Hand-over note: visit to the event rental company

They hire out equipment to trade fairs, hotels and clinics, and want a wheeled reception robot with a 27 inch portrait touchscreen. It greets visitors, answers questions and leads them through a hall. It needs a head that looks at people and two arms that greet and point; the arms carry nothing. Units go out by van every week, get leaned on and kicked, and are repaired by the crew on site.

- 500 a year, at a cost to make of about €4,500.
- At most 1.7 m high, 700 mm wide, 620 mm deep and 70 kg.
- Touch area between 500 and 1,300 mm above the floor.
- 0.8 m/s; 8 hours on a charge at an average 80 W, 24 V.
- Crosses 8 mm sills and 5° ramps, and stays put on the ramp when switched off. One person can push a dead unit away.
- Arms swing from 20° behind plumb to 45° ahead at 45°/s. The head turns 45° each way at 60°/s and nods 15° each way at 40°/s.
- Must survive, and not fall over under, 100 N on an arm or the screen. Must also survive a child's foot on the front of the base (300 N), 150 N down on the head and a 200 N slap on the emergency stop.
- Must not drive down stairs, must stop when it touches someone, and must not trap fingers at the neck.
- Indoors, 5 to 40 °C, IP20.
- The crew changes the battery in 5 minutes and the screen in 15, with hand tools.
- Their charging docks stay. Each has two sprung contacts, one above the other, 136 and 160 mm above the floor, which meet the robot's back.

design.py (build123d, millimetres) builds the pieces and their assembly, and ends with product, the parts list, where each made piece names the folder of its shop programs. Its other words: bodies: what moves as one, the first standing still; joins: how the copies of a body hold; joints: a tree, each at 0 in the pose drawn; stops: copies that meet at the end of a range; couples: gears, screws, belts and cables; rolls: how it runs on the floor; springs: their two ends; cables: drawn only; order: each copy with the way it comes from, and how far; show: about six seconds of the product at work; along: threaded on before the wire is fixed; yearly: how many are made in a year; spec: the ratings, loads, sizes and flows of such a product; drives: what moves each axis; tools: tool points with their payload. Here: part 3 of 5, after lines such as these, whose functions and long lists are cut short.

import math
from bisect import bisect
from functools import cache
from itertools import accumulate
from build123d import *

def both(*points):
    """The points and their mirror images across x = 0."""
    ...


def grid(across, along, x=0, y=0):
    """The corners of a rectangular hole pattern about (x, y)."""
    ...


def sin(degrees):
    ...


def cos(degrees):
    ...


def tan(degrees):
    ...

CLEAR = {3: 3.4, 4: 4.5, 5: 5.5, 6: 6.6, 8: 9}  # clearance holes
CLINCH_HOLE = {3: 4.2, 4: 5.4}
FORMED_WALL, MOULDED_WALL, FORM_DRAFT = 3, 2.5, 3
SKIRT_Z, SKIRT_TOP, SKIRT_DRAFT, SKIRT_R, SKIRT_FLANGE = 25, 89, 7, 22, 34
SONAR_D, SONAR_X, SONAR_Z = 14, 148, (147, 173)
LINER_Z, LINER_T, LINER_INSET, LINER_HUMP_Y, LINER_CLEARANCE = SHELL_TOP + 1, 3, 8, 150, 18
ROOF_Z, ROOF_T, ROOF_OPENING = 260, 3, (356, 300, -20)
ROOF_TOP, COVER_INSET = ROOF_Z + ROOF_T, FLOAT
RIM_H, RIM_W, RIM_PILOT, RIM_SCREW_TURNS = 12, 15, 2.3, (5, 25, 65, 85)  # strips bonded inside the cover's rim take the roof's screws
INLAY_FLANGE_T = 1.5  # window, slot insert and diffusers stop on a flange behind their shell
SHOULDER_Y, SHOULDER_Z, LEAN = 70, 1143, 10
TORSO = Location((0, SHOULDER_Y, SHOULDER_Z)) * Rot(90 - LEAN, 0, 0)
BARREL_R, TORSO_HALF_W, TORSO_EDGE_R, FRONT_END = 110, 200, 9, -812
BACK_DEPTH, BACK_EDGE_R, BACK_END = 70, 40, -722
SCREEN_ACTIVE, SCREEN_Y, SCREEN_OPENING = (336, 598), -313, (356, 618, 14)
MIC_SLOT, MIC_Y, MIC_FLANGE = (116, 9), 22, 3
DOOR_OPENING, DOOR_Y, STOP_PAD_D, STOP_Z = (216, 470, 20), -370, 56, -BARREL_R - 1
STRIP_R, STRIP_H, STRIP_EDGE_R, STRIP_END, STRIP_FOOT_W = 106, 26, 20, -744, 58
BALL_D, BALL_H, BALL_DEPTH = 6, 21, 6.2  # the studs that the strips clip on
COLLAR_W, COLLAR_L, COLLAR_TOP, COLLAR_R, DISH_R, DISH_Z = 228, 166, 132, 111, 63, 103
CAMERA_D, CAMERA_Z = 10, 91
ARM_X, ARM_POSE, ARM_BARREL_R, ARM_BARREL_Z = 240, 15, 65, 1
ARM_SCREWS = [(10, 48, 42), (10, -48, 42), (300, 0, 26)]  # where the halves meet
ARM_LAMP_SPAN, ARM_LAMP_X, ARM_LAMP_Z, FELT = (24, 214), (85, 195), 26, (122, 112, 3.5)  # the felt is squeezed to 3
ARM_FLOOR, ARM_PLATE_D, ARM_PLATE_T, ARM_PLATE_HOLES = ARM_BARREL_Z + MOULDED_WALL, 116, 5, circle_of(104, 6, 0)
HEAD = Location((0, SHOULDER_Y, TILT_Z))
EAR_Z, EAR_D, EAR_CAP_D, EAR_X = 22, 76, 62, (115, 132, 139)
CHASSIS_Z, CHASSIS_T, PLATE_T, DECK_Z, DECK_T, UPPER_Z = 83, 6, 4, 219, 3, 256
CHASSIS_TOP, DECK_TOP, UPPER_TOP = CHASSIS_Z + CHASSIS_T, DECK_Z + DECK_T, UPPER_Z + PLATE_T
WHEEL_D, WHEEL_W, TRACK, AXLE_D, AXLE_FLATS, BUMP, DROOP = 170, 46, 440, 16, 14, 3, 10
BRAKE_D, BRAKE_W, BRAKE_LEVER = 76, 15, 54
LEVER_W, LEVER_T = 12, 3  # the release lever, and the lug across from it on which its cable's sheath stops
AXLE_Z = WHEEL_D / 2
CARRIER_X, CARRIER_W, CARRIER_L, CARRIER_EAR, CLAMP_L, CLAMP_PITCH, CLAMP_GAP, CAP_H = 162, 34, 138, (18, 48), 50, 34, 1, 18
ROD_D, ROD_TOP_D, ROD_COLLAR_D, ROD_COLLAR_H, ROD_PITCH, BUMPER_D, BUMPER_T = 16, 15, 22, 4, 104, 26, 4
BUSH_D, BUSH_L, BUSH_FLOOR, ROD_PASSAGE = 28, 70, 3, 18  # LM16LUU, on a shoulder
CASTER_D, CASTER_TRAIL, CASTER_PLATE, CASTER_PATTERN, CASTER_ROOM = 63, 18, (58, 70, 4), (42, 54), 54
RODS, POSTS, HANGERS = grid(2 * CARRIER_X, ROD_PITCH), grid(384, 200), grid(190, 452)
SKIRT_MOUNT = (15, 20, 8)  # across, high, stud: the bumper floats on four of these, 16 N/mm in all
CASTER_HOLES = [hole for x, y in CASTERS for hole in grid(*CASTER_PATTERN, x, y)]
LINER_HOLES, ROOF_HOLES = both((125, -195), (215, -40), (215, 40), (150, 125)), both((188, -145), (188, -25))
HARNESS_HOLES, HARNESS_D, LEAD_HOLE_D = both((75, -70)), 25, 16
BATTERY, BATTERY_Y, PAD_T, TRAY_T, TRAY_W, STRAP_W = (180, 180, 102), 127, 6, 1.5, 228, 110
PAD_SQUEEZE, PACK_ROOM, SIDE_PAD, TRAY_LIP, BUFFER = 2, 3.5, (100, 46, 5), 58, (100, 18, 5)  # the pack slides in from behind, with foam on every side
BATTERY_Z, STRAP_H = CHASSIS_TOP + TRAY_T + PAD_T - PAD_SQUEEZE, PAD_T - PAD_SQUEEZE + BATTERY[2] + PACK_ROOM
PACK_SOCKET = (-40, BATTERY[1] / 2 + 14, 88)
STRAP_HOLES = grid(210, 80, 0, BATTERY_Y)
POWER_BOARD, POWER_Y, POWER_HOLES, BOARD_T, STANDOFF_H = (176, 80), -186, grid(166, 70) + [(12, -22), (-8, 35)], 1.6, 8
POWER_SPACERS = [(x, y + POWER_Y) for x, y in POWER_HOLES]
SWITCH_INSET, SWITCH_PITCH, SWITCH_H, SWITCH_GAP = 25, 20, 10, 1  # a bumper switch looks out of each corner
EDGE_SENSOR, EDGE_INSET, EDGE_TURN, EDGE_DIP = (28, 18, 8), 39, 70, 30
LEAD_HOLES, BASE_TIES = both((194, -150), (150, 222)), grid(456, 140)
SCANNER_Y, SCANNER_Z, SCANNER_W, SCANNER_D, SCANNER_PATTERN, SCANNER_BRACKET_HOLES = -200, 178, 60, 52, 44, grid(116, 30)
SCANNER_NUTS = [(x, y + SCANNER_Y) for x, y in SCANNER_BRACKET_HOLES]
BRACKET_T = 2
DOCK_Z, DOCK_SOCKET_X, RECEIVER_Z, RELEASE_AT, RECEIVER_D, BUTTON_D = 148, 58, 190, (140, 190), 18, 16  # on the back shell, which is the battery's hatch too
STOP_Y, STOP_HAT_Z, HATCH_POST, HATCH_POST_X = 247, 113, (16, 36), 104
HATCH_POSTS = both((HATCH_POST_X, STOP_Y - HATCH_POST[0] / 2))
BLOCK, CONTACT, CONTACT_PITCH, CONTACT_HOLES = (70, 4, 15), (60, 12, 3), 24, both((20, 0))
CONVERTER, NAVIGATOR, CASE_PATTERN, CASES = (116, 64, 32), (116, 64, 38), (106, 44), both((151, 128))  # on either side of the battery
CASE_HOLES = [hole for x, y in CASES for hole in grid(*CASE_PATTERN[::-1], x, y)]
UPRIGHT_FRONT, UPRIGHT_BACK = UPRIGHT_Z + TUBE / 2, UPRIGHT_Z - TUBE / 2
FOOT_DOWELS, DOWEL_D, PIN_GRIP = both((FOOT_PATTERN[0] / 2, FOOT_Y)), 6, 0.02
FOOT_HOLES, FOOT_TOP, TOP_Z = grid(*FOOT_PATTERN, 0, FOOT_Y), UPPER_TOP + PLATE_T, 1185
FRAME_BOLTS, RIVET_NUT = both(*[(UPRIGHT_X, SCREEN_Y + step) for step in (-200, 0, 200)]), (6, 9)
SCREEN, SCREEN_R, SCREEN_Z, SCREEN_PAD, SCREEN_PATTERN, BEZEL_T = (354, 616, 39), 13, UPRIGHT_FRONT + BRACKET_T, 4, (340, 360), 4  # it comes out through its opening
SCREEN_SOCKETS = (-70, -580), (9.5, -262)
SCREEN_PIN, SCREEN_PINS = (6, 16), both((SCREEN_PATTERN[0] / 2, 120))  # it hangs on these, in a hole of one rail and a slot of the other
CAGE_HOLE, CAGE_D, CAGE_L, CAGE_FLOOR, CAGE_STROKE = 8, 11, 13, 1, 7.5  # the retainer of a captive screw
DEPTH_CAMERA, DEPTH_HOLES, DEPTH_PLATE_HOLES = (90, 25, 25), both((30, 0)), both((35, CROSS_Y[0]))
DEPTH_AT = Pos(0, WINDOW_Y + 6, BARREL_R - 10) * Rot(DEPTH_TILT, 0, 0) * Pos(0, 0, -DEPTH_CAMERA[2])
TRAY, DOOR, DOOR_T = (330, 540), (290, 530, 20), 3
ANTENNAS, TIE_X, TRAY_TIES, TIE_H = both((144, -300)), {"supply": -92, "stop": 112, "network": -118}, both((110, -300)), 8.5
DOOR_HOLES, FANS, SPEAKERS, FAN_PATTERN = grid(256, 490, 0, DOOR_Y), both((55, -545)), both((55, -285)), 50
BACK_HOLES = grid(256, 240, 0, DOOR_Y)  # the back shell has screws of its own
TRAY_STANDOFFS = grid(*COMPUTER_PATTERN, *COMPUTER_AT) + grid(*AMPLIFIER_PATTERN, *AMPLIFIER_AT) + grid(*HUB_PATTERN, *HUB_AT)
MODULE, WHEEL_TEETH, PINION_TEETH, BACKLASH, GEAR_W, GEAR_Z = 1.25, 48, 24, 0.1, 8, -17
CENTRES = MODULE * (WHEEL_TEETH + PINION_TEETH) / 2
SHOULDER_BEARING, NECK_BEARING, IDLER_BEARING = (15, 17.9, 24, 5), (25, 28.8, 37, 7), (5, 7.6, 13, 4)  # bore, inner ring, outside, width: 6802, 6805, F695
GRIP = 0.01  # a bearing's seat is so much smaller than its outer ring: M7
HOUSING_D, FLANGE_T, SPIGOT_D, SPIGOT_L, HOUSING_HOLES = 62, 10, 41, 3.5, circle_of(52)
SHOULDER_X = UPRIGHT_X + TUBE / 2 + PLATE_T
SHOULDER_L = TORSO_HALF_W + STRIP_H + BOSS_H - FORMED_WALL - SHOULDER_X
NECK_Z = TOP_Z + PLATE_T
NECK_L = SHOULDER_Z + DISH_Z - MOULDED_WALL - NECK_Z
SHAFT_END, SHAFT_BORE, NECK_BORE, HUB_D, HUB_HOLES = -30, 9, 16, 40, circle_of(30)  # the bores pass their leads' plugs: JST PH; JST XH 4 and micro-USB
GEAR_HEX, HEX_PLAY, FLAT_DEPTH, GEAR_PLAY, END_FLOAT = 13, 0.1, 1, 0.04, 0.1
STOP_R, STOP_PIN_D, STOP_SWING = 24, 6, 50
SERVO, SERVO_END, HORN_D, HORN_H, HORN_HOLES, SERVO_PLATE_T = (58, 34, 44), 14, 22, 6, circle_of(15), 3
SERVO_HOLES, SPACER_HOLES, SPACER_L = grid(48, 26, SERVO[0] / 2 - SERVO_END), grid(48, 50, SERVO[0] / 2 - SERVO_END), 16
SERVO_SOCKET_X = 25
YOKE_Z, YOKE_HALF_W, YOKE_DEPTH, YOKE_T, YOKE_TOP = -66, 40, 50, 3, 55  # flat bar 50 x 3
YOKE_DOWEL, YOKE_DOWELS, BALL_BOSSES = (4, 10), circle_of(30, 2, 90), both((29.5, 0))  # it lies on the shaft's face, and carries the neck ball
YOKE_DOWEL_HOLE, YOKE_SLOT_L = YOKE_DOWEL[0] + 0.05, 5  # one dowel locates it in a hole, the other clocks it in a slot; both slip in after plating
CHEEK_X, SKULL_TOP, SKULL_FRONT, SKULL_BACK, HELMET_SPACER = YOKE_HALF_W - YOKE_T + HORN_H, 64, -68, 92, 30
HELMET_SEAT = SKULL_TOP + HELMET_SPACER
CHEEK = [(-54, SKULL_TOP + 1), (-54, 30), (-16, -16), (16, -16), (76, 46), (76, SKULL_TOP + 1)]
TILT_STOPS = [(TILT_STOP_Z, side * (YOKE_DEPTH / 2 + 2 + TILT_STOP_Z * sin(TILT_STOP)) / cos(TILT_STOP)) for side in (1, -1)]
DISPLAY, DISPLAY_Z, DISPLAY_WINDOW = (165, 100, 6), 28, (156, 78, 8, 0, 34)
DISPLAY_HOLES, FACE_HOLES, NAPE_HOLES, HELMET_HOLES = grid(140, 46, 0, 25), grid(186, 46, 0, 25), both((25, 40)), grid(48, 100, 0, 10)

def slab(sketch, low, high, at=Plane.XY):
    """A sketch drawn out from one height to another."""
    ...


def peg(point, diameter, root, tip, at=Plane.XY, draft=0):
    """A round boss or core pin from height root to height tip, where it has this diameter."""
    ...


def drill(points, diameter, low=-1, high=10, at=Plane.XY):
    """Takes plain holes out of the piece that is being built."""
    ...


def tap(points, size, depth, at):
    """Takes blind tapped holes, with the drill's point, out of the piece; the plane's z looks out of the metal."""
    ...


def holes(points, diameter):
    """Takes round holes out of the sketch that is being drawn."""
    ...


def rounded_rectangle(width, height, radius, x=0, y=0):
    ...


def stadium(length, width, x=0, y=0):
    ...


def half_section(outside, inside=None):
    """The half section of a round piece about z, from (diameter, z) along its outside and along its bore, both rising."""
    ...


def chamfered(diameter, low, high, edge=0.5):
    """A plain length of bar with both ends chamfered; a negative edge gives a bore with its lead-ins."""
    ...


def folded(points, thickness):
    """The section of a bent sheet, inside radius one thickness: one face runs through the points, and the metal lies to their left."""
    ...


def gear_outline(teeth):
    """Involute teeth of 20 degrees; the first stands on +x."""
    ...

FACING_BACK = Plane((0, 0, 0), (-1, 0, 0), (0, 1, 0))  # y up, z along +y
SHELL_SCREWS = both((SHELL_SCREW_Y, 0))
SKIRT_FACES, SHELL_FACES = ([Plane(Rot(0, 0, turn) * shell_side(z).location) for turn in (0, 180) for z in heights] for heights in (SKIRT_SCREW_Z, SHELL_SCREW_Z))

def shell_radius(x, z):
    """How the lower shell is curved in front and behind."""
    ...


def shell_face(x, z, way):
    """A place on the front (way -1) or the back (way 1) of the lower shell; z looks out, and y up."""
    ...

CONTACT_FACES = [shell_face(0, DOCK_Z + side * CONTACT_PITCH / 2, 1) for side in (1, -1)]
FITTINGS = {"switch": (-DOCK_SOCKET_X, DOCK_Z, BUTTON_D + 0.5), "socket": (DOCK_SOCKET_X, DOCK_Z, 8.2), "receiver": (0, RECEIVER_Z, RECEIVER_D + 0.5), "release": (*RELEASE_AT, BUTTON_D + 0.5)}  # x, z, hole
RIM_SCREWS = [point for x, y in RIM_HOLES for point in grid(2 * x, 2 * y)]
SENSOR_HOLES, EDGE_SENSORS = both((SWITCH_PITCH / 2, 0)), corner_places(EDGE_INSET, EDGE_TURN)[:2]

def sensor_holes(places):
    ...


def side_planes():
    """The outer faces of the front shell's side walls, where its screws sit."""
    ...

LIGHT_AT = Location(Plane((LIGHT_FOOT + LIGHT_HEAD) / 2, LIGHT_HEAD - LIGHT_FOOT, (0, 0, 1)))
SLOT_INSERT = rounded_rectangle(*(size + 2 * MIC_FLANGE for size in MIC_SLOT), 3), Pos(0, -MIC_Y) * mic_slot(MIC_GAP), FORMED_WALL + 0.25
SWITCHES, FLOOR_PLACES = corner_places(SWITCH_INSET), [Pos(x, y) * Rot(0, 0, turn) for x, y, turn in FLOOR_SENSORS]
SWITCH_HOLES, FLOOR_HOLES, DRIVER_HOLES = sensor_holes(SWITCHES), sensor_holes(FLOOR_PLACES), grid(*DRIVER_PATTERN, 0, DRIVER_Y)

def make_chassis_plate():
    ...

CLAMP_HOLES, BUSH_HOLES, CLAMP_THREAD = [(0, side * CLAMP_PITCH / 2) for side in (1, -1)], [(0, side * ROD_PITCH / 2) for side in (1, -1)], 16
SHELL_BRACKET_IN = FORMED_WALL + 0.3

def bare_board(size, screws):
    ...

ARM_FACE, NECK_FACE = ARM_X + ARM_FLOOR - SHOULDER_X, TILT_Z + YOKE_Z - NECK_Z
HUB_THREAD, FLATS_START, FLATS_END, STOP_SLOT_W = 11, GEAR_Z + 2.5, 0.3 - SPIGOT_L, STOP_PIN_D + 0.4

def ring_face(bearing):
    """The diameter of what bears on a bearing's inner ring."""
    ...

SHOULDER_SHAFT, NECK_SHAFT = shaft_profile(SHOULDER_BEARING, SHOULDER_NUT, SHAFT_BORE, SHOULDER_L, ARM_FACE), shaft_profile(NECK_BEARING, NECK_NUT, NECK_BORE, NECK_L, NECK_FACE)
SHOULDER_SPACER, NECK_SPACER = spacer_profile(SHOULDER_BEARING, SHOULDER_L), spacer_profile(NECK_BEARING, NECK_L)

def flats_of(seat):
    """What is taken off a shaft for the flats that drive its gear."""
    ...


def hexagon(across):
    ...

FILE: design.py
@cache
def make_neck_shaft():
    with BuildPart() as shaft:
        revolve(half_section(*NECK_SHAFT), Axis.Z)
        add(flats_of(NECK_BEARING[0]), mode=Mode.SUBTRACT)
        tap(HUB_HOLES, 4, HUB_THREAD, Plane.XY.offset(NECK_FACE))
        seat, depth = YOKE_DOWEL[0] - PIN_GRIP, YOKE_DOWEL[1]
        hole = Solid.revolve(half_section([(seat, -depth), (seat, 0)], [(0, -depth - seat / 2 / tan(59)), (0, 0)]), 360, Axis.Z)
        add([Pos(x, y, NECK_FACE) * hole for x, y in YOKE_DOWELS], mode=Mode.SUBTRACT)
    return shaft.part


@cache
def make_shoulder_spacer():
    with BuildPart() as spacer:
        revolve(half_section(*SHOULDER_SPACER), Axis.Z)
    return spacer.part


@cache
def make_neck_spacer():
    with BuildPart() as spacer:
        revolve(half_section(*NECK_SPACER), Axis.Z)
    return spacer.part


def stop_slot():
    with BuildSketch(mode=Mode.PRIVATE) as slot:
        SlotArc(Edge.make_circle(STOP_R, start_angle=180 - STOP_SWING, end_angle=180 + STOP_SWING), STOP_SLOT_W)
    return slot.sketch


def gear_hub(bearing):
    """From the teeth to the lower bearing's inner ring."""
    hub, nose = bearing[0] + 9, ring_face(bearing)
    return [(hub, GEAR_Z + GEAR_W), (hub, -SPIGOT_L - 1), (nose, -SPIGOT_L - 1), (nose, -SPIGOT_L)]


def neck_gear_bore():
    with BuildSketch(mode=Mode.PRIVATE) as bore:
        Circle((NECK_BEARING[0] + GEAR_PLAY) / 2)
        Rectangle(2 * NECK_BEARING[0], NECK_BEARING[0] + GEAR_PLAY - 2 * FLAT_DEPTH, mode=Mode.INTERSECT)
    return bore.sketch


def gear_wheel(bearing, bore):
    with BuildPart() as gear:
        add(slab(gear_outline(WHEEL_TEETH), GEAR_Z, GEAR_Z + GEAR_W))
        revolve(half_section(gear_hub(bearing)), Axis.Z)
        add([slab(bore, GEAR_Z, 0), slab(stop_slot(), GEAR_Z, GEAR_Z + GEAR_W)], mode=Mode.SUBTRACT)
    return gear.part


@cache
def make_gear_wheel():
    return gear_wheel(SHOULDER_BEARING, hexagon(GEAR_HEX))


@cache
def make_neck_gear():
    return gear_wheel(NECK_BEARING, neck_gear_bore())


JOURNAL_END = IDLER_BEARING[3] - PLATE_T - 1 - GEAR_Z
JOURNAL_ROOT = JOURNAL_END - IDLER_BEARING[3] - 0.5
PINION_JOURNAL = [(7.4, GEAR_W), (7.4, JOURNAL_ROOT), (IDLER_BEARING[0], JOURNAL_ROOT), *chamfered(IDLER_BEARING[0], JOURNAL_ROOT, JOURNAL_END, 0.3)[2:]]


@cache
def make_pinion():
    """Its journal runs in the frame's plate, so that it doesn't hang on the servo's horn."""
    with BuildPart() as pinion:
        with BuildSketch():
            add(gear_outline(PINION_TEETH))
            holes(HORN_HOLES, 3.2)
        extrude(amount=GEAR_W, dir=(0, 0, 1))
        revolve(half_section(PINION_JOURNAL), Axis.Z)
    return pinion.part


@cache
def make_servo_plate():
    with BuildPart() as plate:
        with BuildSketch():
            add(rounded_rectangle(68, 64, 5, SERVO[0] / 2 - SERVO_END - 1))
            holes([(0, 0)], HORN_D + 1)
            holes(SERVO_HOLES, CLEAR[3])
            holes(SPACER_HOLES, CLEAR[4])
        extrude(amount=SERVO_PLATE_T)
    return plate.part


# ---------------------------------------------------------------- inside the head

TILT_PLANE = Plane((0, 0, 0), (0, 0, 1), (1, 0, 0))  # z along the tilt axis, x up


def yoke_slot():
    """For the second dowel; it points at the first."""
    with BuildSketch(mode=Mode.PRIVATE) as slot:
        with Locations(YOKE_DOWELS[1]):
            SlotOverall(YOKE_SLOT_L, YOKE_DOWEL_HOLE, rotation=90)
    return slot.sketch


@cache
def make_yoke():
    side = [(YOKE_HALF_W, YOKE_Z), (YOKE_HALF_W, YOKE_TOP)]
    with BuildPart() as yoke:
        add(slab(folded([(-x, z) for x, z in side[::-1]] + side, YOKE_T), -YOKE_DEPTH / 2, YOKE_DEPTH / 2, Plane.XZ))
        drill(HUB_HOLES, CLEAR[4], YOKE_Z - 1, YOKE_Z + 5)
        drill([(0, 0)], NECK_BORE + 3, YOKE_Z - 1, YOKE_Z + 5)
        drill(YOKE_DOWELS[:1], YOKE_DOWEL_HOLE, YOKE_Z - 1, YOKE_Z + 5)
        add(slab(yoke_slot(), YOKE_Z - 1, YOKE_Z + 5), mode=Mode.SUBTRACT)
        drill(BALL_BOSSES, CLEAR[3], YOKE_Z - 1, YOKE_Z + 5)
        drill([(0, 0)], HORN_D + 1, 0, 50, TILT_PLANE)
        drill(SERVO_HOLES, CLEAR[3], 0, 50, TILT_PLANE)
        drill([(0, 0)], IDLER_BEARING[2] - GRIP, 0, -50, TILT_PLANE)
    return yoke.part


IDLER_STUB = [(4.4, 0), (5, 0.3), (5, IDLER_BEARING[3] + 1), (7.4, IDLER_BEARING[3] + 1), (7.4, IDLER_BEARING[3] + 3)]


@cache
def make_idler_stub():
    with BuildPart() as stub:
        revolve(half_section(IDLER_STUB), Axis.Z)
        drill([(0, 0)], 3)
    return stub.part


@cache
def make_head_frame():
    t, neck_w = BRACKET_T, 2 * CHEEK_X - 12
    with BuildPart() as frame:
        add(slab(folded([(SKULL_BACK, 28), (SKULL_BACK, SKULL_TOP), (SKULL_FRONT, SKULL_TOP), (SKULL_FRONT, 0)], t), -neck_w / 2, neck_w / 2, Plane.YZ))
        cheeks = [(CHEEK_X + t, -16), (CHEEK_X + t, SKULL_TOP)]
        add(slab(folded(cheeks + [(-x, z) for x, z in cheeks[::-1]], t), -100, 100, Plane.XZ) & slab(Face(Wire.make_polygon(CHEEK)), -50, 50, Plane.YZ))
        add(slab(rounded_rectangle(200, 62, 7, 0, 25), -SKULL_FRONT - t, -SKULL_FRONT, Plane.XZ))  # carries the display and the face
        drill(DISPLAY_HOLES + FACE_HOLES, CLEAR[3], -SKULL_FRONT - 5, 1 - SKULL_FRONT, Plane.XZ)
        add(slab(stadium(40, 14, 0, 25), -SKULL_FRONT - 5, 1 - SKULL_FRONT, Plane.XZ), mode=Mode.SUBTRACT)
        drill(NAPE_HOLES, CLINCH_HOLE[3], SKULL_BACK - 5, SKULL_BACK + 1, FACING_BACK)
        drill(HELMET_HOLES, CLINCH_HOLE[3], SKULL_TOP - 5, SKULL_TOP + 1)
        drill(HORN_HOLES, CLEAR[3], 0, 50, TILT_PLANE)
        drill([(0, 0)], 6.5, 0, 50, TILT_PLANE)  # lets a key reach the horn's centre screw
        drill([(0, 0)], CLEAR[3], 0, -50, TILT_PLANE)
        drill(TILT_STOPS, CLINCH_HOLE[4], -50, 50, TILT_PLANE)
    return frame.part


# ---------------------------------------------------------------- bought parts

ON_FLOOR = (Align.CENTER, Align.CENTER, Align.MIN)
SOCKET_H, CASE_PITCH, MODULE_PITCH, FAN_T, SPEAKER_RIM = 9, 22, 19, 15, 5
CAP_HEADS, BUTTON_HEADS, KEYS = {3: 5.5, 4: 7, 5: 8.5, 6: 10, 8: 13}, {3: 5.7, 4: 7.6, 5: 9.5, 6: 10.5}, {2.9: 2, 3: 2, 4: 2.5, 5: 3, 6: 4, 8: 6}
NUTS, CLINCH_NUTS = {3: (5.5, 2.4), 4: (7, 3.2), 8: (13, 6.8)}, {3: (6.3, 1.5), 4: (7.9, 2)}

@cache
def make_standard(name):
    """A screw, nut, pin or insert, by its standard's name."""
    kind, size = name.split()
    d, length = [*map(float, size.lstrip("M").split("x")), 0][:2]
    shank = [(0.8 * d, -length), (d, 0.12 * d - length), (d, 0)]
    outlines = {
        "ISO4762": lambda: shank + [(CAP_HEADS[d], 0), (CAP_HEADS[d], 0.9 * d), (CAP_HEADS[d] - 0.2 * d, d)],
        "ISO7380": lambda: shank + [(BUTTON_HEADS[d], 0), (BUTTON_HEADS[d], 0.08 * d), (0.8 * BUTTON_HEADS[d], 0.35 * d), (0.5 * BUTTON_HEADS[d], 0.55 * d)],
        "ISO10642": lambda: shank[:2] + [(d, -0.62 * d), (2.24 * d, 0)],
        "ISO7380-2": lambda: shank + [(2.3 * d, 0), (2.3 * d, 0.2 * d), (1.7 * d, 0.2 * d), (0.5 * BUTTON_HEADS[d], 0.55 * d)],
        "ISO7089": lambda: [(2.25 * d, 0), (2.25 * d, 0.2 * d)],
        "TAPPING": lambda: [(0.6, -length), (d, 0.8 * d - length), (d, 0), (5.5, 0), (5.5, 1.4), (3.6, 2.4)],
        "ISO2338": lambda: chamfered(d, 0, length, 0.4),
        "ISO8734": lambda: chamfered(d, 0, length, 0.4),
        "CLINCH": lambda: [(CLINCH_HOLE[d], -0.9), (CLINCH_HOLE[d], 0), (CLINCH_NUTS[d][0], 0), CLINCH_NUTS[d]],
        "STANDOFF": lambda: [(CLINCH_HOLE[d], 0), (CLINCH_HOLE[d], length)],
    }
    with BuildPart() as part:
        if kind == "ISO4032":
            with BuildSketch():
                RegularPolygon(NUTS[d][0] / 2, 6, major_radius=False)
            extrude(amount=NUTS[d][1])
        else:
            revolve(half_section(outlines[kind]()), Axis.Z)
        if kind in ("ISO4032", "ISO7089", "CLINCH", "STANDOFF"):
            drill([(0, 0)], d + 0.3 * (kind == "ISO7089"), -1, 20)
        elif kind not in ("ISO2338", "ISO8734"):
            with BuildSketch(Plane.XY.offset(outlines[kind]()[-1][1])):
                RegularPolygon(KEYS[d] / 2, 6, major_radius=False)
            extrude(amount=-0.4 * d, mode=Mode.SUBTRACT)
    return part.part


@cache
def make_ring(outside, inside, width):
    """A rubber buffer, a spacer, a rivet nut, a spring pin, a bearing ring or a ring lamp."""
    with BuildPart() as ring:
        with BuildSketch():
            Circle(outside / 2)
            Circle(inside / 2, mode=Mode.SUBTRACT)
        extrude(amount=width)
    return ring.part


def bearing_inner(bearing):
    return make_ring(bearing[1], bearing[0], bearing[3])


def bearing_outer(bearing):
    return make_ring(bearing[2], bearing[1] + 0.2, bearing[3])


@cache
def make_guide_bush():
    with BuildPart() as bush:
        revolve(half_section(chamfered(BUSH_D, 0, BUSH_L, 0.6), chamfered(ROD_D, 0, BUSH_L, -0.5)), Axis.Z)
    return bush.part


@cache
def make_idler_outer():
    with BuildPart() as ring:
        add(bearing_outer(IDLER_BEARING))
        add(Pos(0, 0, YOKE_T) * make_ring(15, IDLER_BEARING[2], 1))
    return ring.part


@cache
def make_cable_bush(bore, length):
    with BuildPart() as bush:
        revolve(half_section([(bore + 2.6, -length), (bore + 3.4, 1 - length), (bore + 3.4, 0), (bore + 6, 0), (bore + 6, 1.5)], [(bore, -length), (bore, 0), (bore + 2, 1.5)]), Axis.Z)
    return bush.part


@cache
def make_grommet(hole, panel):
    rim = hole / 10
    with BuildPart() as grommet:
        revolve(half_section([(hole, -rim), (hole + 2 * rim, 0), (hole, 0), (hole, panel), (hole + 2 * rim, panel), (hole, panel + rim)], chamfered(hole - 2 * rim, -rim, panel + rim, -1)), Axis.Z)
    return grommet.part


@cache
def make_tie_mount():
    with BuildPart() as mount:
        add([make_block(19, 19, 4.5, 2), Pos(0, 2, TIE_H) * Plane.XZ.location * make_ring(10, 7.2, 4)])
    return mount.part


@cache
def make_skirt_mount():
    across, high, stud = SKIRT_MOUNT
    with BuildPart() as mount:
        revolve(half_section([(4, -stud), (4, 0), (across, 0), (across, 2), (across - 2, high / 2), (across, high - 2), (across, high)]), Axis.Z)
        drill([(0, 0)], 4, high - 6, high)
    return mount.part


@cache
def make_shaft_nut(thread, pitch, outside, height):
    with BuildPart() as nut:
        revolve(half_section(chamfered(outside, 0, height, 1)), Axis.Z)
        drill([(0, 0)], thread, -1, height + 1)
        with PolarLocations(outside / 2, 4):
            Box(4, 4, 30, mode=Mode.SUBTRACT)
    return nut.part


def shroud(place, width, depth, height=5):
    """A keyed socket for a plug of this size; it opens along the place's z."""
    with BuildPart(mode=Mode.PRIVATE) as socket:
        Box(width + 2, depth + 2, height, align=ON_FLOOR)
        Box(width, depth, height, align=ON_FLOOR, mode=Mode.SUBTRACT)
        with Locations((width / 2 - 1, depth / 2)):
            Box(1, 1, height, align=ON_FLOOR)
    return place * socket.part


@cache
def make_ball_stud():
    with BuildPart() as stud:
        with BuildSketch():
            RegularPolygon(4, 6, major_radius=False)
        extrude(amount=10)
        add(peg((0, 0), 4, -8, BALL_H))
        with Locations((0, 0, BALL_H)):
            Sphere(BALL_D / 2)
    return stud.part


@cache
def make_ball_socket():
    lip = BALL_DEPTH + 1.5
    with BuildPart() as socket:
        revolve(half_section([(10, 0), (10, 2), (8.6, 2), (8.6, 10)], [(0, 0), (0, 2), (BALL_D + 0.2, 2), (BALL_D + 0.2, lip - 0.8), (BALL_D - 0.7, lip), (BALL_D + 1.2, 10)]), Axis.Z)
        with Locations((0, 0, 2)), PolarLocations(0, 2, angular_range=180):
            Box(1, 10, 9, align=ON_FLOOR, mode=Mode.SUBTRACT)
    return socket.part


@cache
def make_block(length, width, height, radius=0.5):
    with BuildPart() as block:
        with BuildSketch():
            RectangleRounded(length, width, radius)
        extrude(amount=height)
    return block.part


@cache
def make_battery():
    with BuildPart() as pack:
        Box(*BATTERY, align=ON_FLOOR)
        fillet(pack.edges(), 4)
        x, y, z = PACK_SOCKET
        with Locations((x, BATTERY[1] / 2, z)):
            Box(20, 21, 18, align=(Align.MIN, Align.MIN, Align.CENTER))
        add(shroud(Location(Plane((x, y, z), (0, 0, 1), (-1, 0, 0))), 16, 11))  # XT60
    return pack.part


def sockets(size, pitch):
    """Where a bought unit has its sockets: a row along its front edge and one along its back edge."""
    count = int(size[0] / pitch) - 1
    return [[(pitch * (k - (count - 1) / 2), side * (size[1] / 2 - 7)) for k in range(count)] for side in (-1, 1)]


def socket_rows(size, pitch, low):
    """Adds keyed sockets that open upward to the unit that is being built."""
    with Locations(*[(x, y, low) for row in sockets(size, pitch) for x, y in row]):
        Box(15, 12, SOCKET_H, align=ON_FLOOR)
        with Locations((0, 0, SOCKET_H - 2)):
            Box(11, 8, 2, align=ON_FLOOR, mode=Mode.SUBTRACT)
            with Locations((3, 3.5)):
                Box(2, 1, 2, align=ON_FLOOR)


@cache
def make_finned_case(size, pattern):
    """A driver, computer or converter in a finned aluminium case with two mounting flanges."""
    length, width, height = size
    with BuildPart() as case:
        add([make_block(length, width, 2, 3), make_block(pattern[0] - 12, width, height, 3)])
        with Locations((0, 0, height - 6)), GridLocations(9, 1, int((pattern[0] - 20) / 9), 1):
            Box(5, width - 30, 6, align=ON_FLOOR, mode=Mode.SUBTRACT)
        Box(pattern[0] - 14, width, 1, align=ON_FLOOR, mode=Mode.SUBTRACT)  # it stands on its flanges
        socket_rows(size, CASE_PITCH, height)
        drill(grid(*pattern), CLEAR[4])
    return case.part


@cache
def make_module(size, pattern):
    """A bought circuit board with a heat sink and a row of sockets along each long edge."""
    with BuildPart() as board:
        add(bare_board(size, grid(*pattern)))
        with Locations((0, 0, BOARD_T)):
            Box(size[1] / 2, size[1] / 2.5, 14, align=ON_FLOOR)
        socket_rows(size, MODULE_PITCH, BOARD_T)
    return board.part


BRAKE_Z = -(WHEEL_W + BRAKE_W) / 2 - 1.5


@cache
def make_motor_stator():
    """The hub motor's fixed part: wound stator, flatted axle, and the brake with its release lever and cable stop. z runs outward from the middle of the tyre."""
    face = CARRIER_X + CARRIER_W / 2 - TRACK / 2
    with BuildPart() as stator:
        revolve(half_section(chamfered(AXLE_D, face - CARRIER_W - 3, face)[:2] + [(AXLE_D, face), (22, face), (22, -12), (108, -12), (108, 12), (22, 12), (22, 16)]), Axis.Z)
        for side in (1, -1):
            add(Solid.make_box(AXLE_D, 2, 50, Plane((-AXLE_D / 2, side * (AXLE_FLATS / 2 + 1) - 1, face - 50))), mode=Mode.SUBTRACT)
        with Locations((0, 0, BRAKE_Z)):
            Cylinder(BRAKE_D / 2, BRAKE_W)
            with Locations(*[(0, 0, side * (BRAKE_W - LEVER_T) / 2) for side in (1, -1)]):
                Box(LEVER_W, BRAKE_LEVER + LEVER_W / 2, LEVER_T, align=(Align.CENTER, Align.MIN, Align.CENTER))
    return stator.part


@cache
def make_motor_rotor():
    half = WHEEL_W / 2
    with BuildPart() as rotor:
        revolve(half_section([(126, -half), (130, 2 - half), (130, half - 2), (126, half), (100, half), (94, half - 3)], [(22.1, -half), (22.1, -12.5), (109, -12.5), (109, 12.5), (22.1, 12.5), (22.1, 16.1), (0, 16.1), (0, half - 3)]), Axis.Z)
    return rotor.part


@cache
def make_tyre():
    with BuildPart() as tyre:
        Cylinder(WHEEL_D / 2, WHEEL_W - 4)
        fillet(tyre.edges().filter_by(GeomType.CIRCLE), 9)
        drill([(0, 0)], 130, -WHEEL_W, WHEEL_W)
    return tyre.part


CASTER_AXLE = Plane((0, CASTER_TRAIL, CASTER_D / 2), (0, 1, 0), (1, 0, 0))
CASTER_HEAD = CHASSIS_Z - CASTER_PLATE[2]


@cache
def make_caster_plate():
    with BuildPart() as plate:
        add(Pos(0, 0, CASTER_HEAD) * make_block(*CASTER_PLATE, 7))
        add([peg((0, 0), 40, CASTER_HEAD, CASTER_HEAD - 5), peg((0, 0), 10, CASTER_HEAD, CASTER_HEAD - 13), peg((0, 0), 16, CASTER_HEAD - 11.1, CASTER_HEAD - 13)])
        drill(grid(*CASTER_PATTERN), CLEAR[6], CASTER_HEAD - 1, CHASSIS_Z + 1)
    return plate.part


@cache
def make_caster_fork():
    top = CASTER_HEAD - 5.05
    with BuildPart() as fork:
        with BuildSketch(Plane.YZ) as leg:
            Polygon((-13, top), (-13, top - 10), (CASTER_TRAIL - 7, CASTER_D / 2 - 9), (CASTER_TRAIL + 11, CASTER_D / 2 - 9), (13, top), align=None)
            fillet(leg.vertices().group_by(Axis.Y)[0], 7)
        extrude(amount=15, both=True)
        with Locations((0, 0, top - 6)):
            Box(25, 100, 100, align=(Align.CENTER, Align.CENTER, Align.MAX), mode=Mode.SUBTRACT)
        add([peg((0, 0), 40, top, top - 6), peg((0, 0), 8, -17, 17, CASTER_AXLE)])
        drill([(0, 0)], 10.1, top - 7, top)
    return fork.part


@cache
def make_caster_wheel():
    with BuildPart() as wheel:
        Cylinder(CASTER_D / 2, 24.6)
        fillet(wheel.edges().filter_by(GeomType.CIRCLE), 6)
        drill([(0, 0)], 8.1, -20, 20)
    return wheel.part


@cache
def make_bumper_switch():
    reach = SWITCH_INSET - FORMED_WALL - SWITCH_GAP
    with BuildPart() as switch:
        add(make_block(28, 16, SWITCH_H, 2))
        add(peg((0, SWITCH_H / 2), 4, 0, reach, Plane.XZ))
        drill(SENSOR_HOLES, 3.2, -1, SWITCH_H + 1)
    return switch.part


@cache
def make_floor_sensor():
    with BuildPart() as sensor:
        add(make_block(28, 16, SWITCH_H, 2))
        add([peg(point, 5, 0, -2) for point in both((3.2, 0))])
        drill(SENSOR_HOLES, 3.2, -1, SWITCH_H + 1)
    return sensor.part


@cache
def make_edge_sensor():
    """It hangs from z = 0, and looks along -y and down."""
    width, depth, height = EDGE_SENSOR
    window = Plane((0, height / 2 * tan(EDGE_DIP) - depth / 2, -height / 2), (1, 0, 0), (0, -cos(EDGE_DIP), -sin(EDGE_DIP)))
    with BuildPart() as sensor:
        add(Pos(0, 0, -height) * make_block(width, depth, height, 1))
        split(bisect_by=window, keep=Keep.BOTTOM)
        add([peg(point, 5, 0, 0.5, window) for point in both((4, 0))])
        drill(SENSOR_HOLES, 3, -6, 1)
    return sensor.part


@cache
def make_dock_receiver():
    with BuildPart() as receiver:
        revolve(half_section([(RECEIVER_D, -10), (RECEIVER_D, 0), (RECEIVER_D + 6, 0), (RECEIVER_D + 6, 2), (RECEIVER_D - 2, 5)]), Axis.Z)
    return receiver.part


SCANNER_BASE_H = DECK_TOP + 2 - SCANNER_Z


@cache
def make_scanner():
    with BuildPart() as scanner:
        add([make_block(SCANNER_W, SCANNER_W, SCANNER_BASE_H, 5), peg((0, 0), SCANNER_D - 4, SCANNER_BASE_H, UPPER_Z - 1 - SCANNER_Z, draft=3)])
        add(shroud(Pos(-20, SCANNER_W / 2, 20) * Rot(-90, 0, 0), 8, 6))
        drill(grid(SCANNER_PATTERN, SCANNER_PATTERN), 3, -1, 9)
    return scanner.part


@cache
def make_sonar():
    with BuildPart() as sonar:
        revolve(half_section([(SONAR_D - 1, -18), (SONAR_D, -16), (SONAR_D, -7), (SONAR_D + 1.2, -3.6), (SONAR_D, -3.4), (SONAR_D, 0), (17, 0), (16, 1.2), (10, 1.2), (9, 0.4)]), Axis.Z)
    return sonar.part


@cache
def make_power_switch():
    with BuildPart() as button:
        revolve(half_section([(13, -20), (13, -10), (BUTTON_D, -10), (BUTTON_D, 0), (19, 0), (18, 1.5), (12, 1.5), (12, 2.5)]), Axis.Z)
    return button.part


@cache
def make_brake_release():
    with BuildPart() as knob:
        revolve(half_section([(14, -22), (14, -10), (BUTTON_D, -10), (BUTTON_D, 0), (26, 0), (26, 2), (22, 4)]), Axis.Z)
        add(Pos(0, 0, 4) * make_block(6, 21, 7, 2.5))
    return knob.part


@cache
def make_jack():
    with BuildPart() as jack:
        revolve(half_section([(6.5, -13), (6.5, -8), (8, -8), (8, 0), (10, 0), (10, 2)], [(0, -13), (0, -7), (5.6, -7), (5.6, 2)]), Axis.Z)
    return jack.part


@cache
def make_hex(across, length, bore, depth, stud=0):
    """A thin nut, or with a stud a male and female spacer."""
    with BuildPart() as spacer:
        with BuildSketch():
            RegularPolygon(across / 2, 6, major_radius=False)
        extrude(amount=length)
        drill([(0, 0)], bore, -1, depth)
        if stud:
            add(peg((0, 0), bore, length, length + stud))
    return spacer.part


SCREEN_THREADS = grid(*SCREEN_PATTERN) + SCREEN_PINS


@cache
def make_screen():
    with BuildPart() as screen:
        add(Pos(0, 0, SCREEN_PAD) * make_block(*SCREEN, SCREEN_R))
        add([peg(point, 12, 0, SCREEN_PAD) for point in SCREEN_THREADS])
        add([shroud(Pos(x, y - SCREEN_Y, SCREEN_PAD) * Rot(180, 0, 0), 12, 8, SCREEN_PAD) for x, y in SCREEN_SOCKETS])
        drill(SCREEN_THREADS, 4, -1, 10)
    return screen.part


@cache
def make_screen_pin():
    diameter, length = SCREEN_PIN
    with BuildPart() as pin:
        revolve(half_section([(4, -8), (4, 0), (diameter, 0), (diameter, length - 3), (diameter - 2.5, length)]), Axis.Z)
        add(slab(hexagon(2.5), length - 3, length), mode=Mode.SUBTRACT)
    return pin.part


@cache
def make_screw_cage():
    """Its knurled shank is pressed into a rail from behind; its lip keeps the screw, which can draw back into it."""
    with BuildPart() as cage:
        revolve(half_section([(CAGE_HOLE + 0.05, -BRACKET_T), (CAGE_HOLE + 0.05, 0), (CAGE_D, 0), (CAGE_D, CAGE_L)],
                             [(5.2, -BRACKET_T), (5.2, CAGE_FLOOR), (9, CAGE_FLOOR), (9, CAGE_L - 1), (7, CAGE_L - 1), (7, CAGE_L)]), Axis.Z)
    return cage.part


@cache
def make_depth_camera():
    with BuildPart() as camera:
        add(make_block(*DEPTH_CAMERA, 10))
        add([peg((x, 0), 11, DEPTH_CAMERA[2], DEPTH_CAMERA[2] + 2) for x in (-28, 0, 28)])
        add(shroud(Rot(180, 0, 0), 9, 6, 2))
        drill(DEPTH_HOLES, 3, -1, 8)
    return camera.part


@cache
def make_face_camera():
    with BuildPart() as camera:
        add([Pos(0, 0, -10) * make_block(24, 12, 3), peg((0, 0), CAMERA_D - 0.1, -7, 0)])
    return camera.part


@cache
def make_fan():
    with BuildPart() as fan:
        add(make_block(60, 60, FAN_T, 4))
        drill([(0, 0)], 57, -1, 16)
        add(peg((0, 0), 26, 1, 15))
        with Locations((0, 0, 8)), PolarLocations(20.5, 7):
            Box(18, 12, 1.2, rotation=(35, 0, 0))
        drill(grid(FAN_PATTERN, FAN_PATTERN), 4.3, -1, 16)
    return fan.part


@cache
def make_speaker():
    with BuildPart() as speaker:
        add(make_block(60, 60, SPEAKER_RIM, 4))
        revolve(half_section([(56, SPEAKER_RIM), (32, 17), (38, 17), (38, 28)]), Axis.Z)
        revolve(half_section([(52, 0), (18, 11)]), Axis.Z, mode=Mode.SUBTRACT)
        drill(grid(FAN_PATTERN, FAN_PATTERN), 4.3, -1, 7)
    return speaker.part


@cache
def make_stop_button():
    with BuildPart() as button:
        revolve(half_section([(22, -14), (22, 0), (30, 0), (30, 6), (20, 8), (20, 16), (40, 16), (40, 22), (32, 27), (16, 29)]), Axis.Z)
    return button.part


@cache
def make_stop_contacts():
    with BuildPart() as contacts:
        add(Pos(0, 0, -42) * make_block(30, 38, 42, 3))
        drill([(0, 0)], 22, -13, 1)
    return contacts.part


@cache
def make_servo_case():
    """z = 0 is the face that it is screwed on by; the output turns about z."""
    with BuildPart() as case:
        add(Pos(SERVO[0] / 2 - SERVO_END, 0, -SERVO[2]) * make_block(*SERVO, 3))
        add(shroud(Pos(SERVO_SOCKET_X, 0, -SERVO[2]) * Rot(180, 0, 90), 12.5, 6))  # JST XH 4
        drill(SERVO_HOLES, 3, -7, 1)
        drill([(0, 0)], 10.1, -8.1, 1)
    return case.part


@cache
def make_servo_horn():
    with BuildPart() as horn:
        revolve(half_section([(10, -8), (10, 0.3), (HORN_D, 0.3), (HORN_D, HORN_H)]), Axis.Z)
        drill(HORN_HOLES, 3, 0, HORN_H)
    return horn.part


@cache
def make_display():
    with BuildPart() as display:
        add([make_block(*DISPLAY, 3), shroud(Pos(0, 25 - DISPLAY_Z) * Rot(180, 0, 0), 9, 5)])  # micro-USB
        drill([(x, z - DISPLAY_Z) for x, z in DISPLAY_HOLES], 3, -1, 4)
    return display.part


@cache
def make_arm_lamp():
    with BuildPart() as lamp:
        near, far = ARM_LAMP_SPAN
        add(Pos((near + far) / 2, 0) * make_block(far - near, 12, BOARD_T, 2))
        add([Pos(near + 6, 0, BOARD_T) * make_block(2, 8, 6), shroud(Location(Plane((near + 5, 0, BOARD_T + 3), (0, 1, 0), (-1, 0, 0))), 6, 4)])  # JST PH
        drill([(x, 0) for x in ARM_LAMP_X], 3.2)
    return lamp.part


# ---------------------------------------------------------------- where things go

def on(points, z=0, frame=Location()):
    """Places on a face that looks up."""
    return [frame * Pos(x, y, z) for x, y in points]


def under(points, z=0, frame=Location()):
    """Places on a face that looks down."""
    return [place * Rot(180, 0, 0) for place in on(points, z, frame)]


def each(frames, places):
    return [frame * place for frame in frames for place in places]


def inside_shell(frame, corner):
    """How deep a nut lies inside the curved lower shell, which its corner meets so far from the frame's middle."""
    return -FORMED_WALL - corner ** 2 / 2 / (shell_radius(frame.position.X, frame.position.Z) - FORMED_WALL)


def panel_nut(fitting, across, thick, thread):
    return FITTED[fitting] * Pos(0, 0, inside_shell(FITTED[fitting], across / 2 / cos(30)) - thick) * make_hex(across, thick, thread, thick + 1)


SIDES = {"left": 1, "right": -1}  # the robot's own left is +x
CARRIERS = on(both((CARRIER_X, 0)), AXLE_Z)
WHEELS = [Location(Plane((side * TRACK / 2, 0, AXLE_Z), (0, side, 0), (side, 0, 0))) for side in SIDES.values()]
FITTED, CONTACTS = {name: shell_face(x, z, 1).location for name, (x, z, _) in FITTINGS.items()}, [plane.location for plane in CONTACT_FACES]
STOP_AT = Pos(0, STOP_Y, STOP_HAT_Z)
FRONT_FACE, BACK_FACE = BARREL_R - FORMED_WALL, FORMED_WALL - BACK_DEPTH  # the inner faces of the torso shells
TRAY_AT, SCREEN_AT = TORSO * Pos(0, 0, UPRIGHT_BACK), TORSO * Pos(0, SCREEN_Y, 0)
STRIPS = [TORSO * Pos(side * TORSO_HALF_W, 0, 0) * Rot(0, side * 90, 0) for side in SIDES.values()]
SIDE_LIGHTS = [strip * Pos(0, 0, STRIP_H - FORMED_WALL - INLAY_FLANGE_T) * Pos(side * LIGHT_AT.position.X, LIGHT_AT.position.Y) * Rot(0, 0, side * LIGHT_AT.orientation.Z + 90 * (1 - side))
               for strip, side in zip(STRIPS, SIDES.values())]
SIDE_WALLS = [TORSO * plane.location for plane in side_planes()]
BALL_SOCKETS = [TORSO * Location(Plane((math.copysign(TORSO_HALF_W + STRIP_H - FORMED_WALL, ball.X), ball.Y, ball.Z), z_dir=(-ball.X, 0, 0))) for ball in (plane.offset(BALL_H).origin for plane in side_planes())]
STOP_BUTTON = TORSO * Pos(0, 0, STOP_Z) * Rot(180, 0, 0)
CONVERTER_AT, NAVIGATOR_AT = (Pos(x, y, CHASSIS_TOP) * Rot(0, 0, math.copysign(90, x)) for x, y in CASES)
MIC_AT = TORSO * Rot(-math.degrees(math.asin(MIC_Y / (BARREL_R - FORMED_WALL / 2))), 0, 0) * Pos(0, 0, BARREL_R - SLOT_INSERT[2] - INLAY_FLANGE_T)
DEPTH, BATTERY_AT = TORSO * DEPTH_AT, Pos(0, BATTERY_Y, BATTERY_Z)
BUMPER_SWITCHES, FLOOR_EYES, EDGE_EYES = each([Pos(0, 0, CHASSIS_TOP)], SWITCHES), each([Pos(0, 0, CHASSIS_Z - SWITCH_H)], FLOOR_PLACES), each([Pos(0, 0, ROOF_Z)], EDGE_SENSORS)
SKIRT_SIDES, SHELL_SIDES = ([plane.location for plane in planes] for planes in (SKIRT_FACES, SHELL_FACES))
RIM_STRIPS = each([Rot(0, 0, turn) for turn in (0, 180)], [Pos(0, 0, ROOF_TOP), Pos(0, 0, ROOF_TOP + RIM_H) * Rot(180, 0, 0)])
SIDE_PADS = [BATTERY_AT * Location(Plane(point, along, inward)) for point, along, inward in (
    *[((side * (BATTERY[0] / 2 + PACK_ROOM), 0, BATTERY[2] / 2), (0, 1, 0), (-side, 0, 0)) for side in SIDES.values()],
    ((0, 0, BATTERY[2] + PACK_ROOM), (0, 1, 0), (0, 0, -1)), ((0, -BATTERY[1] / 2 - PACK_ROOM, SIDE_PAD[1] / 2 + 4), (1, 0, 0), (0, 1, 0)))]
BASE_TIE_MOUNTS, TRAY_TIE_MOUNTS = under(BASE_TIES, DECK_Z), under(TRAY_TIES, -TRAY_T, TRAY_AT)
RIVET_NUTS = under(FRAME_BOLTS + DEPTH_PLATE_HOLES, UPRIGHT_FRONT, TORSO) + on(FRAME_BOLTS, UPRIGHT_BACK, TORSO)
COLLAR = Pos(0, SHOULDER_Y, SHOULDER_Z)
FOOT_Y_BACK = SHOULDER_Y - UPRIGHT_BACK / cos(LEAN) - (SHOULDER_Z - FOOT_TOP) * tan(LEAN)
SHOULDERS = [Location(Plane((side * SHOULDER_X, SHOULDER_Y, SHOULDER_Z), (0, -sin(LEAN), -cos(LEAN)), (side, 0, 0))) for side in SIDES.values()]
NECK = Pos(0, SHOULDER_Y, NECK_Z)
GEARED, TURNS = [*SHOULDERS, NECK], [LEAN - ARM_POSE, ARM_POSE - LEAN, 0]
OUTPUTS = [frame * Rot(0, 0, turn) for frame, turn in zip(GEARED, TURNS)]
SERVOS = [frame * Pos(CENTRES, 0, GEAR_Z - HORN_H) for frame in GEARED] + [HEAD * TILT_PLANE.offset(YOKE_HALF_W - YOKE_T).location]
HORNS = [frame * Rot(0, 0, 180 / PINION_TEETH - turn * WHEEL_TEETH / PINION_TEETH) for frame, turn in zip(SERVOS, TURNS)] + SERVOS[3:]
ARMS = [frame * Pos(0, 0, ARM_X - SHOULDER_X) for frame in OUTPUTS[:2]]
SHOULDER_BEARINGS = each(SHOULDERS, [Pos(0, 0, -SPIGOT_L), Pos(0, 0, SHOULDER_L - SHOULDER_BEARING[3])])
NECK_BEARINGS = each([NECK], [Pos(0, 0, -SPIGOT_L), Pos(0, 0, NECK_L - NECK_BEARING[3])])
PINION_BEARINGS = each(GEARED, under([(CENTRES, 0)], GEAR_Z + JOURNAL_END))
TILT = HEAD * TILT_PLANE.location
IDLER = TILT * Pos(0, 0, YOKE_T - YOKE_HALF_W) * Rot(180, 0, 0)
BROW, NAPE = HEAD * Plane.XZ.location, HEAD * FACING_BACK.location
EARS = [HEAD * Location(Plane((side * EAR_X[0], 0, EAR_Z), z_dir=(side, 0, 0))) for side in SIDES.values()]
BOARDS_Z = UPRIGHT_BACK - STANDOFF_H
FAN_HOLES, SPEAKER_HOLES = ([hole for x, y in centres for hole in grid(FAN_PATTERN, FAN_PATTERN, x, y)] for centres in (FANS, SPEAKERS))

# Machine screws have a nylon locking patch against the shaking of the drive
HARDWARE = {  # name: the standard part, and the place of each copy
    "Caster screw": ("ISO7380 M6x10", under(CASTER_HOLES, CASTER_HEAD)),
    "Post screw": ("ISO4762 M6x16", under(POSTS + HATCH_POSTS, CHASSIS_Z)),
    "Rod screw": ("ISO7380 M6x12", under(RODS, CHASSIS_Z) + on(RODS, DECK_TOP)),
    "Hanger screw": ("ISO7380 M4x10", on(HANGERS, CHASSIS_TOP) + under(HANGERS, SKIRT_Z)),
    "Clamp screw": ("ISO4762 M6x30", each(CARRIERS, under(CLAMP_HOLES, -CAP_H))),
    "Strap screw": ("ISO7380 M5x8", on(STRAP_HOLES, CHASSIS_TOP + 2 * TRAY_T)),
    "Driver screw": ("ISO7380 M4x6", on(DRIVER_HOLES, CHASSIS_TOP + 2)),
    "Power board screw": ("ISO7380 M3x6", on(POWER_SPACERS, CHASSIS_TOP + STANDOFF_H + BOARD_T)),
    "Switch screw": ("ISO4762 M3x14", on(SWITCH_HOLES, CHASSIS_TOP + SWITCH_H) + under(FLOOR_HOLES, CHASSIS_Z - SWITCH_H)),
    "Stop screw": ("ISO7380 M5x12", on(both((HATCH_POST_X, 0)), TRAY_T, STOP_AT * FACING_BACK.location)),
    "Contact screw": ("ISO10642 M3x16", each(CONTACTS, on(CONTACT_HOLES, BLOCK[1] + CONTACT[2]))),
    "Contact nut": ("ISO4032 M3", each(CONTACTS, under(CONTACT_HOLES, inside_shell(CONTACTS[0], CONTACT_HOLES[0][0] + NUTS[3][0] / 2 / cos(30))))),
    "Scanner screw": ("ISO7380 M3x8", under(grid(SCANNER_PATTERN, SCANNER_PATTERN, 0, SCANNER_Y), SCANNER_Z - BRACKET_T)),
    "Deck clinch nut": ("CLINCH M4", under(LINER_HOLES, DECK_Z) + on(SCANNER_NUTS, DECK_TOP)),
    "Bracket washer": ("ISO7089 M4", under(SCANNER_NUTS, DECK_Z - BRACKET_T)),
    "Bracket screw": ("ISO7380 M4x8", under(SCANNER_NUTS, DECK_Z - BRACKET_T - 0.8)),
    "Liner screw": ("ISO7380 M4x16", on(LINER_HOLES, LINER_Z + LINER_T)),
    "Shell clinch nut": ("CLINCH M4", each(SKIRT_SIDES + SHELL_SIDES, under(SHELL_SCREWS, -SHELL_BRACKET_IN - BRACKET_T))),
    "Shell screw": ("ISO7380 M4x8", each(SKIRT_SIDES + SHELL_SIDES, on(SHELL_SCREWS))),
    "Deck bolt": ("ISO4762 M6x50", on(POSTS, UPPER_TOP)),

    "Foot dowel": ("ISO2338 6x10", on(FOOT_DOWELS, UPPER_Z)),
    "Foot bolt": ("ISO4762 M8x16", on(FOOT_HOLES, FOOT_TOP)),
    "Foot nut": ("ISO4032 M8", under(FOOT_HOLES, UPPER_Z)),
    "Case screw": ("ISO7380 M4x6", on(CASE_HOLES, CHASSIS_TOP + 2)),
    "Roof screw": ("ISO7380 M4x8", on(ROOF_HOLES, ROOF_TOP)),
    "Rim screw": ("TAPPING 2.9x9.5", under(RIM_SCREWS, ROOF_Z)),
    "Edge sensor screw": ("ISO7380 M3x8", on(sensor_holes(EDGE_SENSORS), ROOF_TOP)),
    "Rail bolt": ("ISO7380 M4x10", on(FRAME_BOLTS, SCREEN_Z, TORSO)),
    "Tray screw": ("ISO7380 M4x10", under(FRAME_BOLTS, -TRAY_T, TRAY_AT)),
    "Rail clinch nut": ("CLINCH M4", each(SIDE_WALLS, under([(0, 0)], -FORMED_WALL - BRACKET_T))),
    "Screen screw": ("ISO7380 M4x10", under(grid(*SCREEN_PATTERN), UPRIGHT_FRONT - CAGE_FLOOR, SCREEN_AT)),
    "Camera screw": ("ISO7380 M3x8", under(DEPTH_HOLES, -BRACKET_T, DEPTH)),
    "Camera bolt": ("ISO7380 M4x10", on(DEPTH_PLATE_HOLES, SCREEN_Z, TORSO)),
    "Tray standoff": ("STANDOFF M3x8", under(TRAY_STANDOFFS, 0, TRAY_AT)),
    "Board screw": ("ISO7380 M3x6", under(TRAY_STANDOFFS, BOARDS_Z - BOARD_T, TORSO)),
    "Back post screw": ("ISO7380 M4x10", on(DOOR_HOLES + BACK_HOLES, 0, TRAY_AT)),
    "Back screw": ("ISO7380 M4x12", under(BACK_HOLES, -BACK_DEPTH, TORSO)),
    "Door screw": ("ISO7380 M4x16", under(DOOR_HOLES, -BACK_DEPTH - DOOR_T, TORSO)),
    "Fan screw": ("ISO7380 M4x25", under(FAN_HOLES, -BACK_DEPTH - DOOR_T, TORSO)),
    "Speaker screw": ("ISO7380 M4x12", under(SPEAKER_HOLES, -BACK_DEPTH - DOOR_T, TORSO)),
    "Door nut": ("ISO4032 M4", on(FAN_HOLES, FAN_T - BACK_DEPTH, TORSO) + on(SPEAKER_HOLES, SPEAKER_RIM - BACK_DEPTH, TORSO)),
    "Housing screw": ("ISO4762 M4x12", each(GEARED, under(HOUSING_HOLES, -PLATE_T))),
    "Stop pin": ("ISO8734 6x26", each(GEARED, on([(-STOP_R, 0)], GEAR_Z + 1))),
    "Servo screw": ("ISO7380 M3x8", each(SERVOS, on(SERVO_HOLES, SERVO_PLATE_T))),
    "Pinion screw": ("ISO4762 M3x12", each(HORNS[:3], on(HORN_HOLES, HORN_H + GEAR_W))),
    "Spacer screw": ("ISO4762 M4x10", each(SERVOS[:3], under(SPACER_HOLES))),
    "Strip screw": ("ISO7380-2 M3x10", each(SHOULDERS, on(HOUSING_HOLES, SHOULDER_L + FORMED_WALL))),
    "Collar screw": ("ISO7380 M3x10", on(HOUSING_HOLES, DISH_Z, COLLAR)),
    "Arm screw": ("TAPPING 2.9x9.5", each(ARMS, [under([(x, y)], z - MOULDED_WALL)[0] for x, y, z in ARM_SCREWS])),
    "Lamp screw": ("TAPPING 2.9x9.5", each(ARMS, on([(x, 0) for x in ARM_LAMP_X], ARM_LAMP_Z + BOARD_T))),
    "Plate screw": ("ISO7380 M3x8", each(ARMS, under(ARM_PLATE_HOLES, ARM_BARREL_Z))),
    "Hub screw": ("ISO4762 M4x12", each(ARMS, on(HUB_HOLES, ARM_FLOOR + ARM_PLATE_T))),
    "Yoke screw": ("ISO4762 M4x12", on(HUB_HOLES, YOKE_Z + YOKE_T, HEAD)),
    "Yoke dowel": ("ISO2338 4x10", on(YOKE_DOWELS, YOKE_Z + YOKE_T - YOKE_DOWEL[1], HEAD)),
    "Neck screw": ("TAPPING 2.9x9.5", on(BALL_BOSSES, YOKE_Z + YOKE_T, HEAD)),
    "Tilt screw": ("ISO7380 M3x6", on(HORN_HOLES, CHEEK_X + BRACKET_T, TILT) + under([(0, 0)], -CHEEK_X - BRACKET_T, TILT)),
    "Cheek clinch nut": ("CLINCH M4", under(TILT_STOPS, CHEEK_X, TILT) + on(TILT_STOPS, -CHEEK_X, TILT)),
    "Tilt stop screw": ("ISO4762 M4x10", on(TILT_STOPS, CHEEK_X + BRACKET_T, TILT) + under(TILT_STOPS, -CHEEK_X - BRACKET_T, TILT)),
    "Head clinch nut": ("CLINCH M3", under(HELMET_HOLES, SKULL_TOP - BRACKET_T, HEAD) + under(NAPE_HOLES, SKULL_BACK - BRACKET_T, NAPE)),
    "Display screw": ("ISO7380 M3x5", under(DISPLAY_HOLES, -SKULL_FRONT - BRACKET_T, BROW)),
    "Face screw": ("TAPPING 2.9x9.5", under(FACE_HOLES, -SKULL_FRONT - BRACKET_T, BROW)),
    "Nape screw": ("ISO7380 M3x8", on(NAPE_HOLES, SKULL_BACK + MOULDED_WALL, NAPE)),
    "Helmet screw": ("ISO7380 M3x8", on(HELMET_HOLES, HELMET_SEAT + MOULDED_WALL, HEAD)),
}


def hardware(name):
    standard, places = HARDWARE[name]
    return [place * make_standard(standard) for place in places]


def put(piece, places):
    return [place * piece for place in places]


if __name__ == "__main__":
    assembly = Compound(children=[
        Pos(0, 0, CHASSIS_Z) * make_chassis_plate(),  # Chassis plate-1
        *put(make_grommet(LEAD_HOLE_D, CHASSIS_T), on(LEAD_HOLES, CHASSIS_Z)),  # Lead grommet
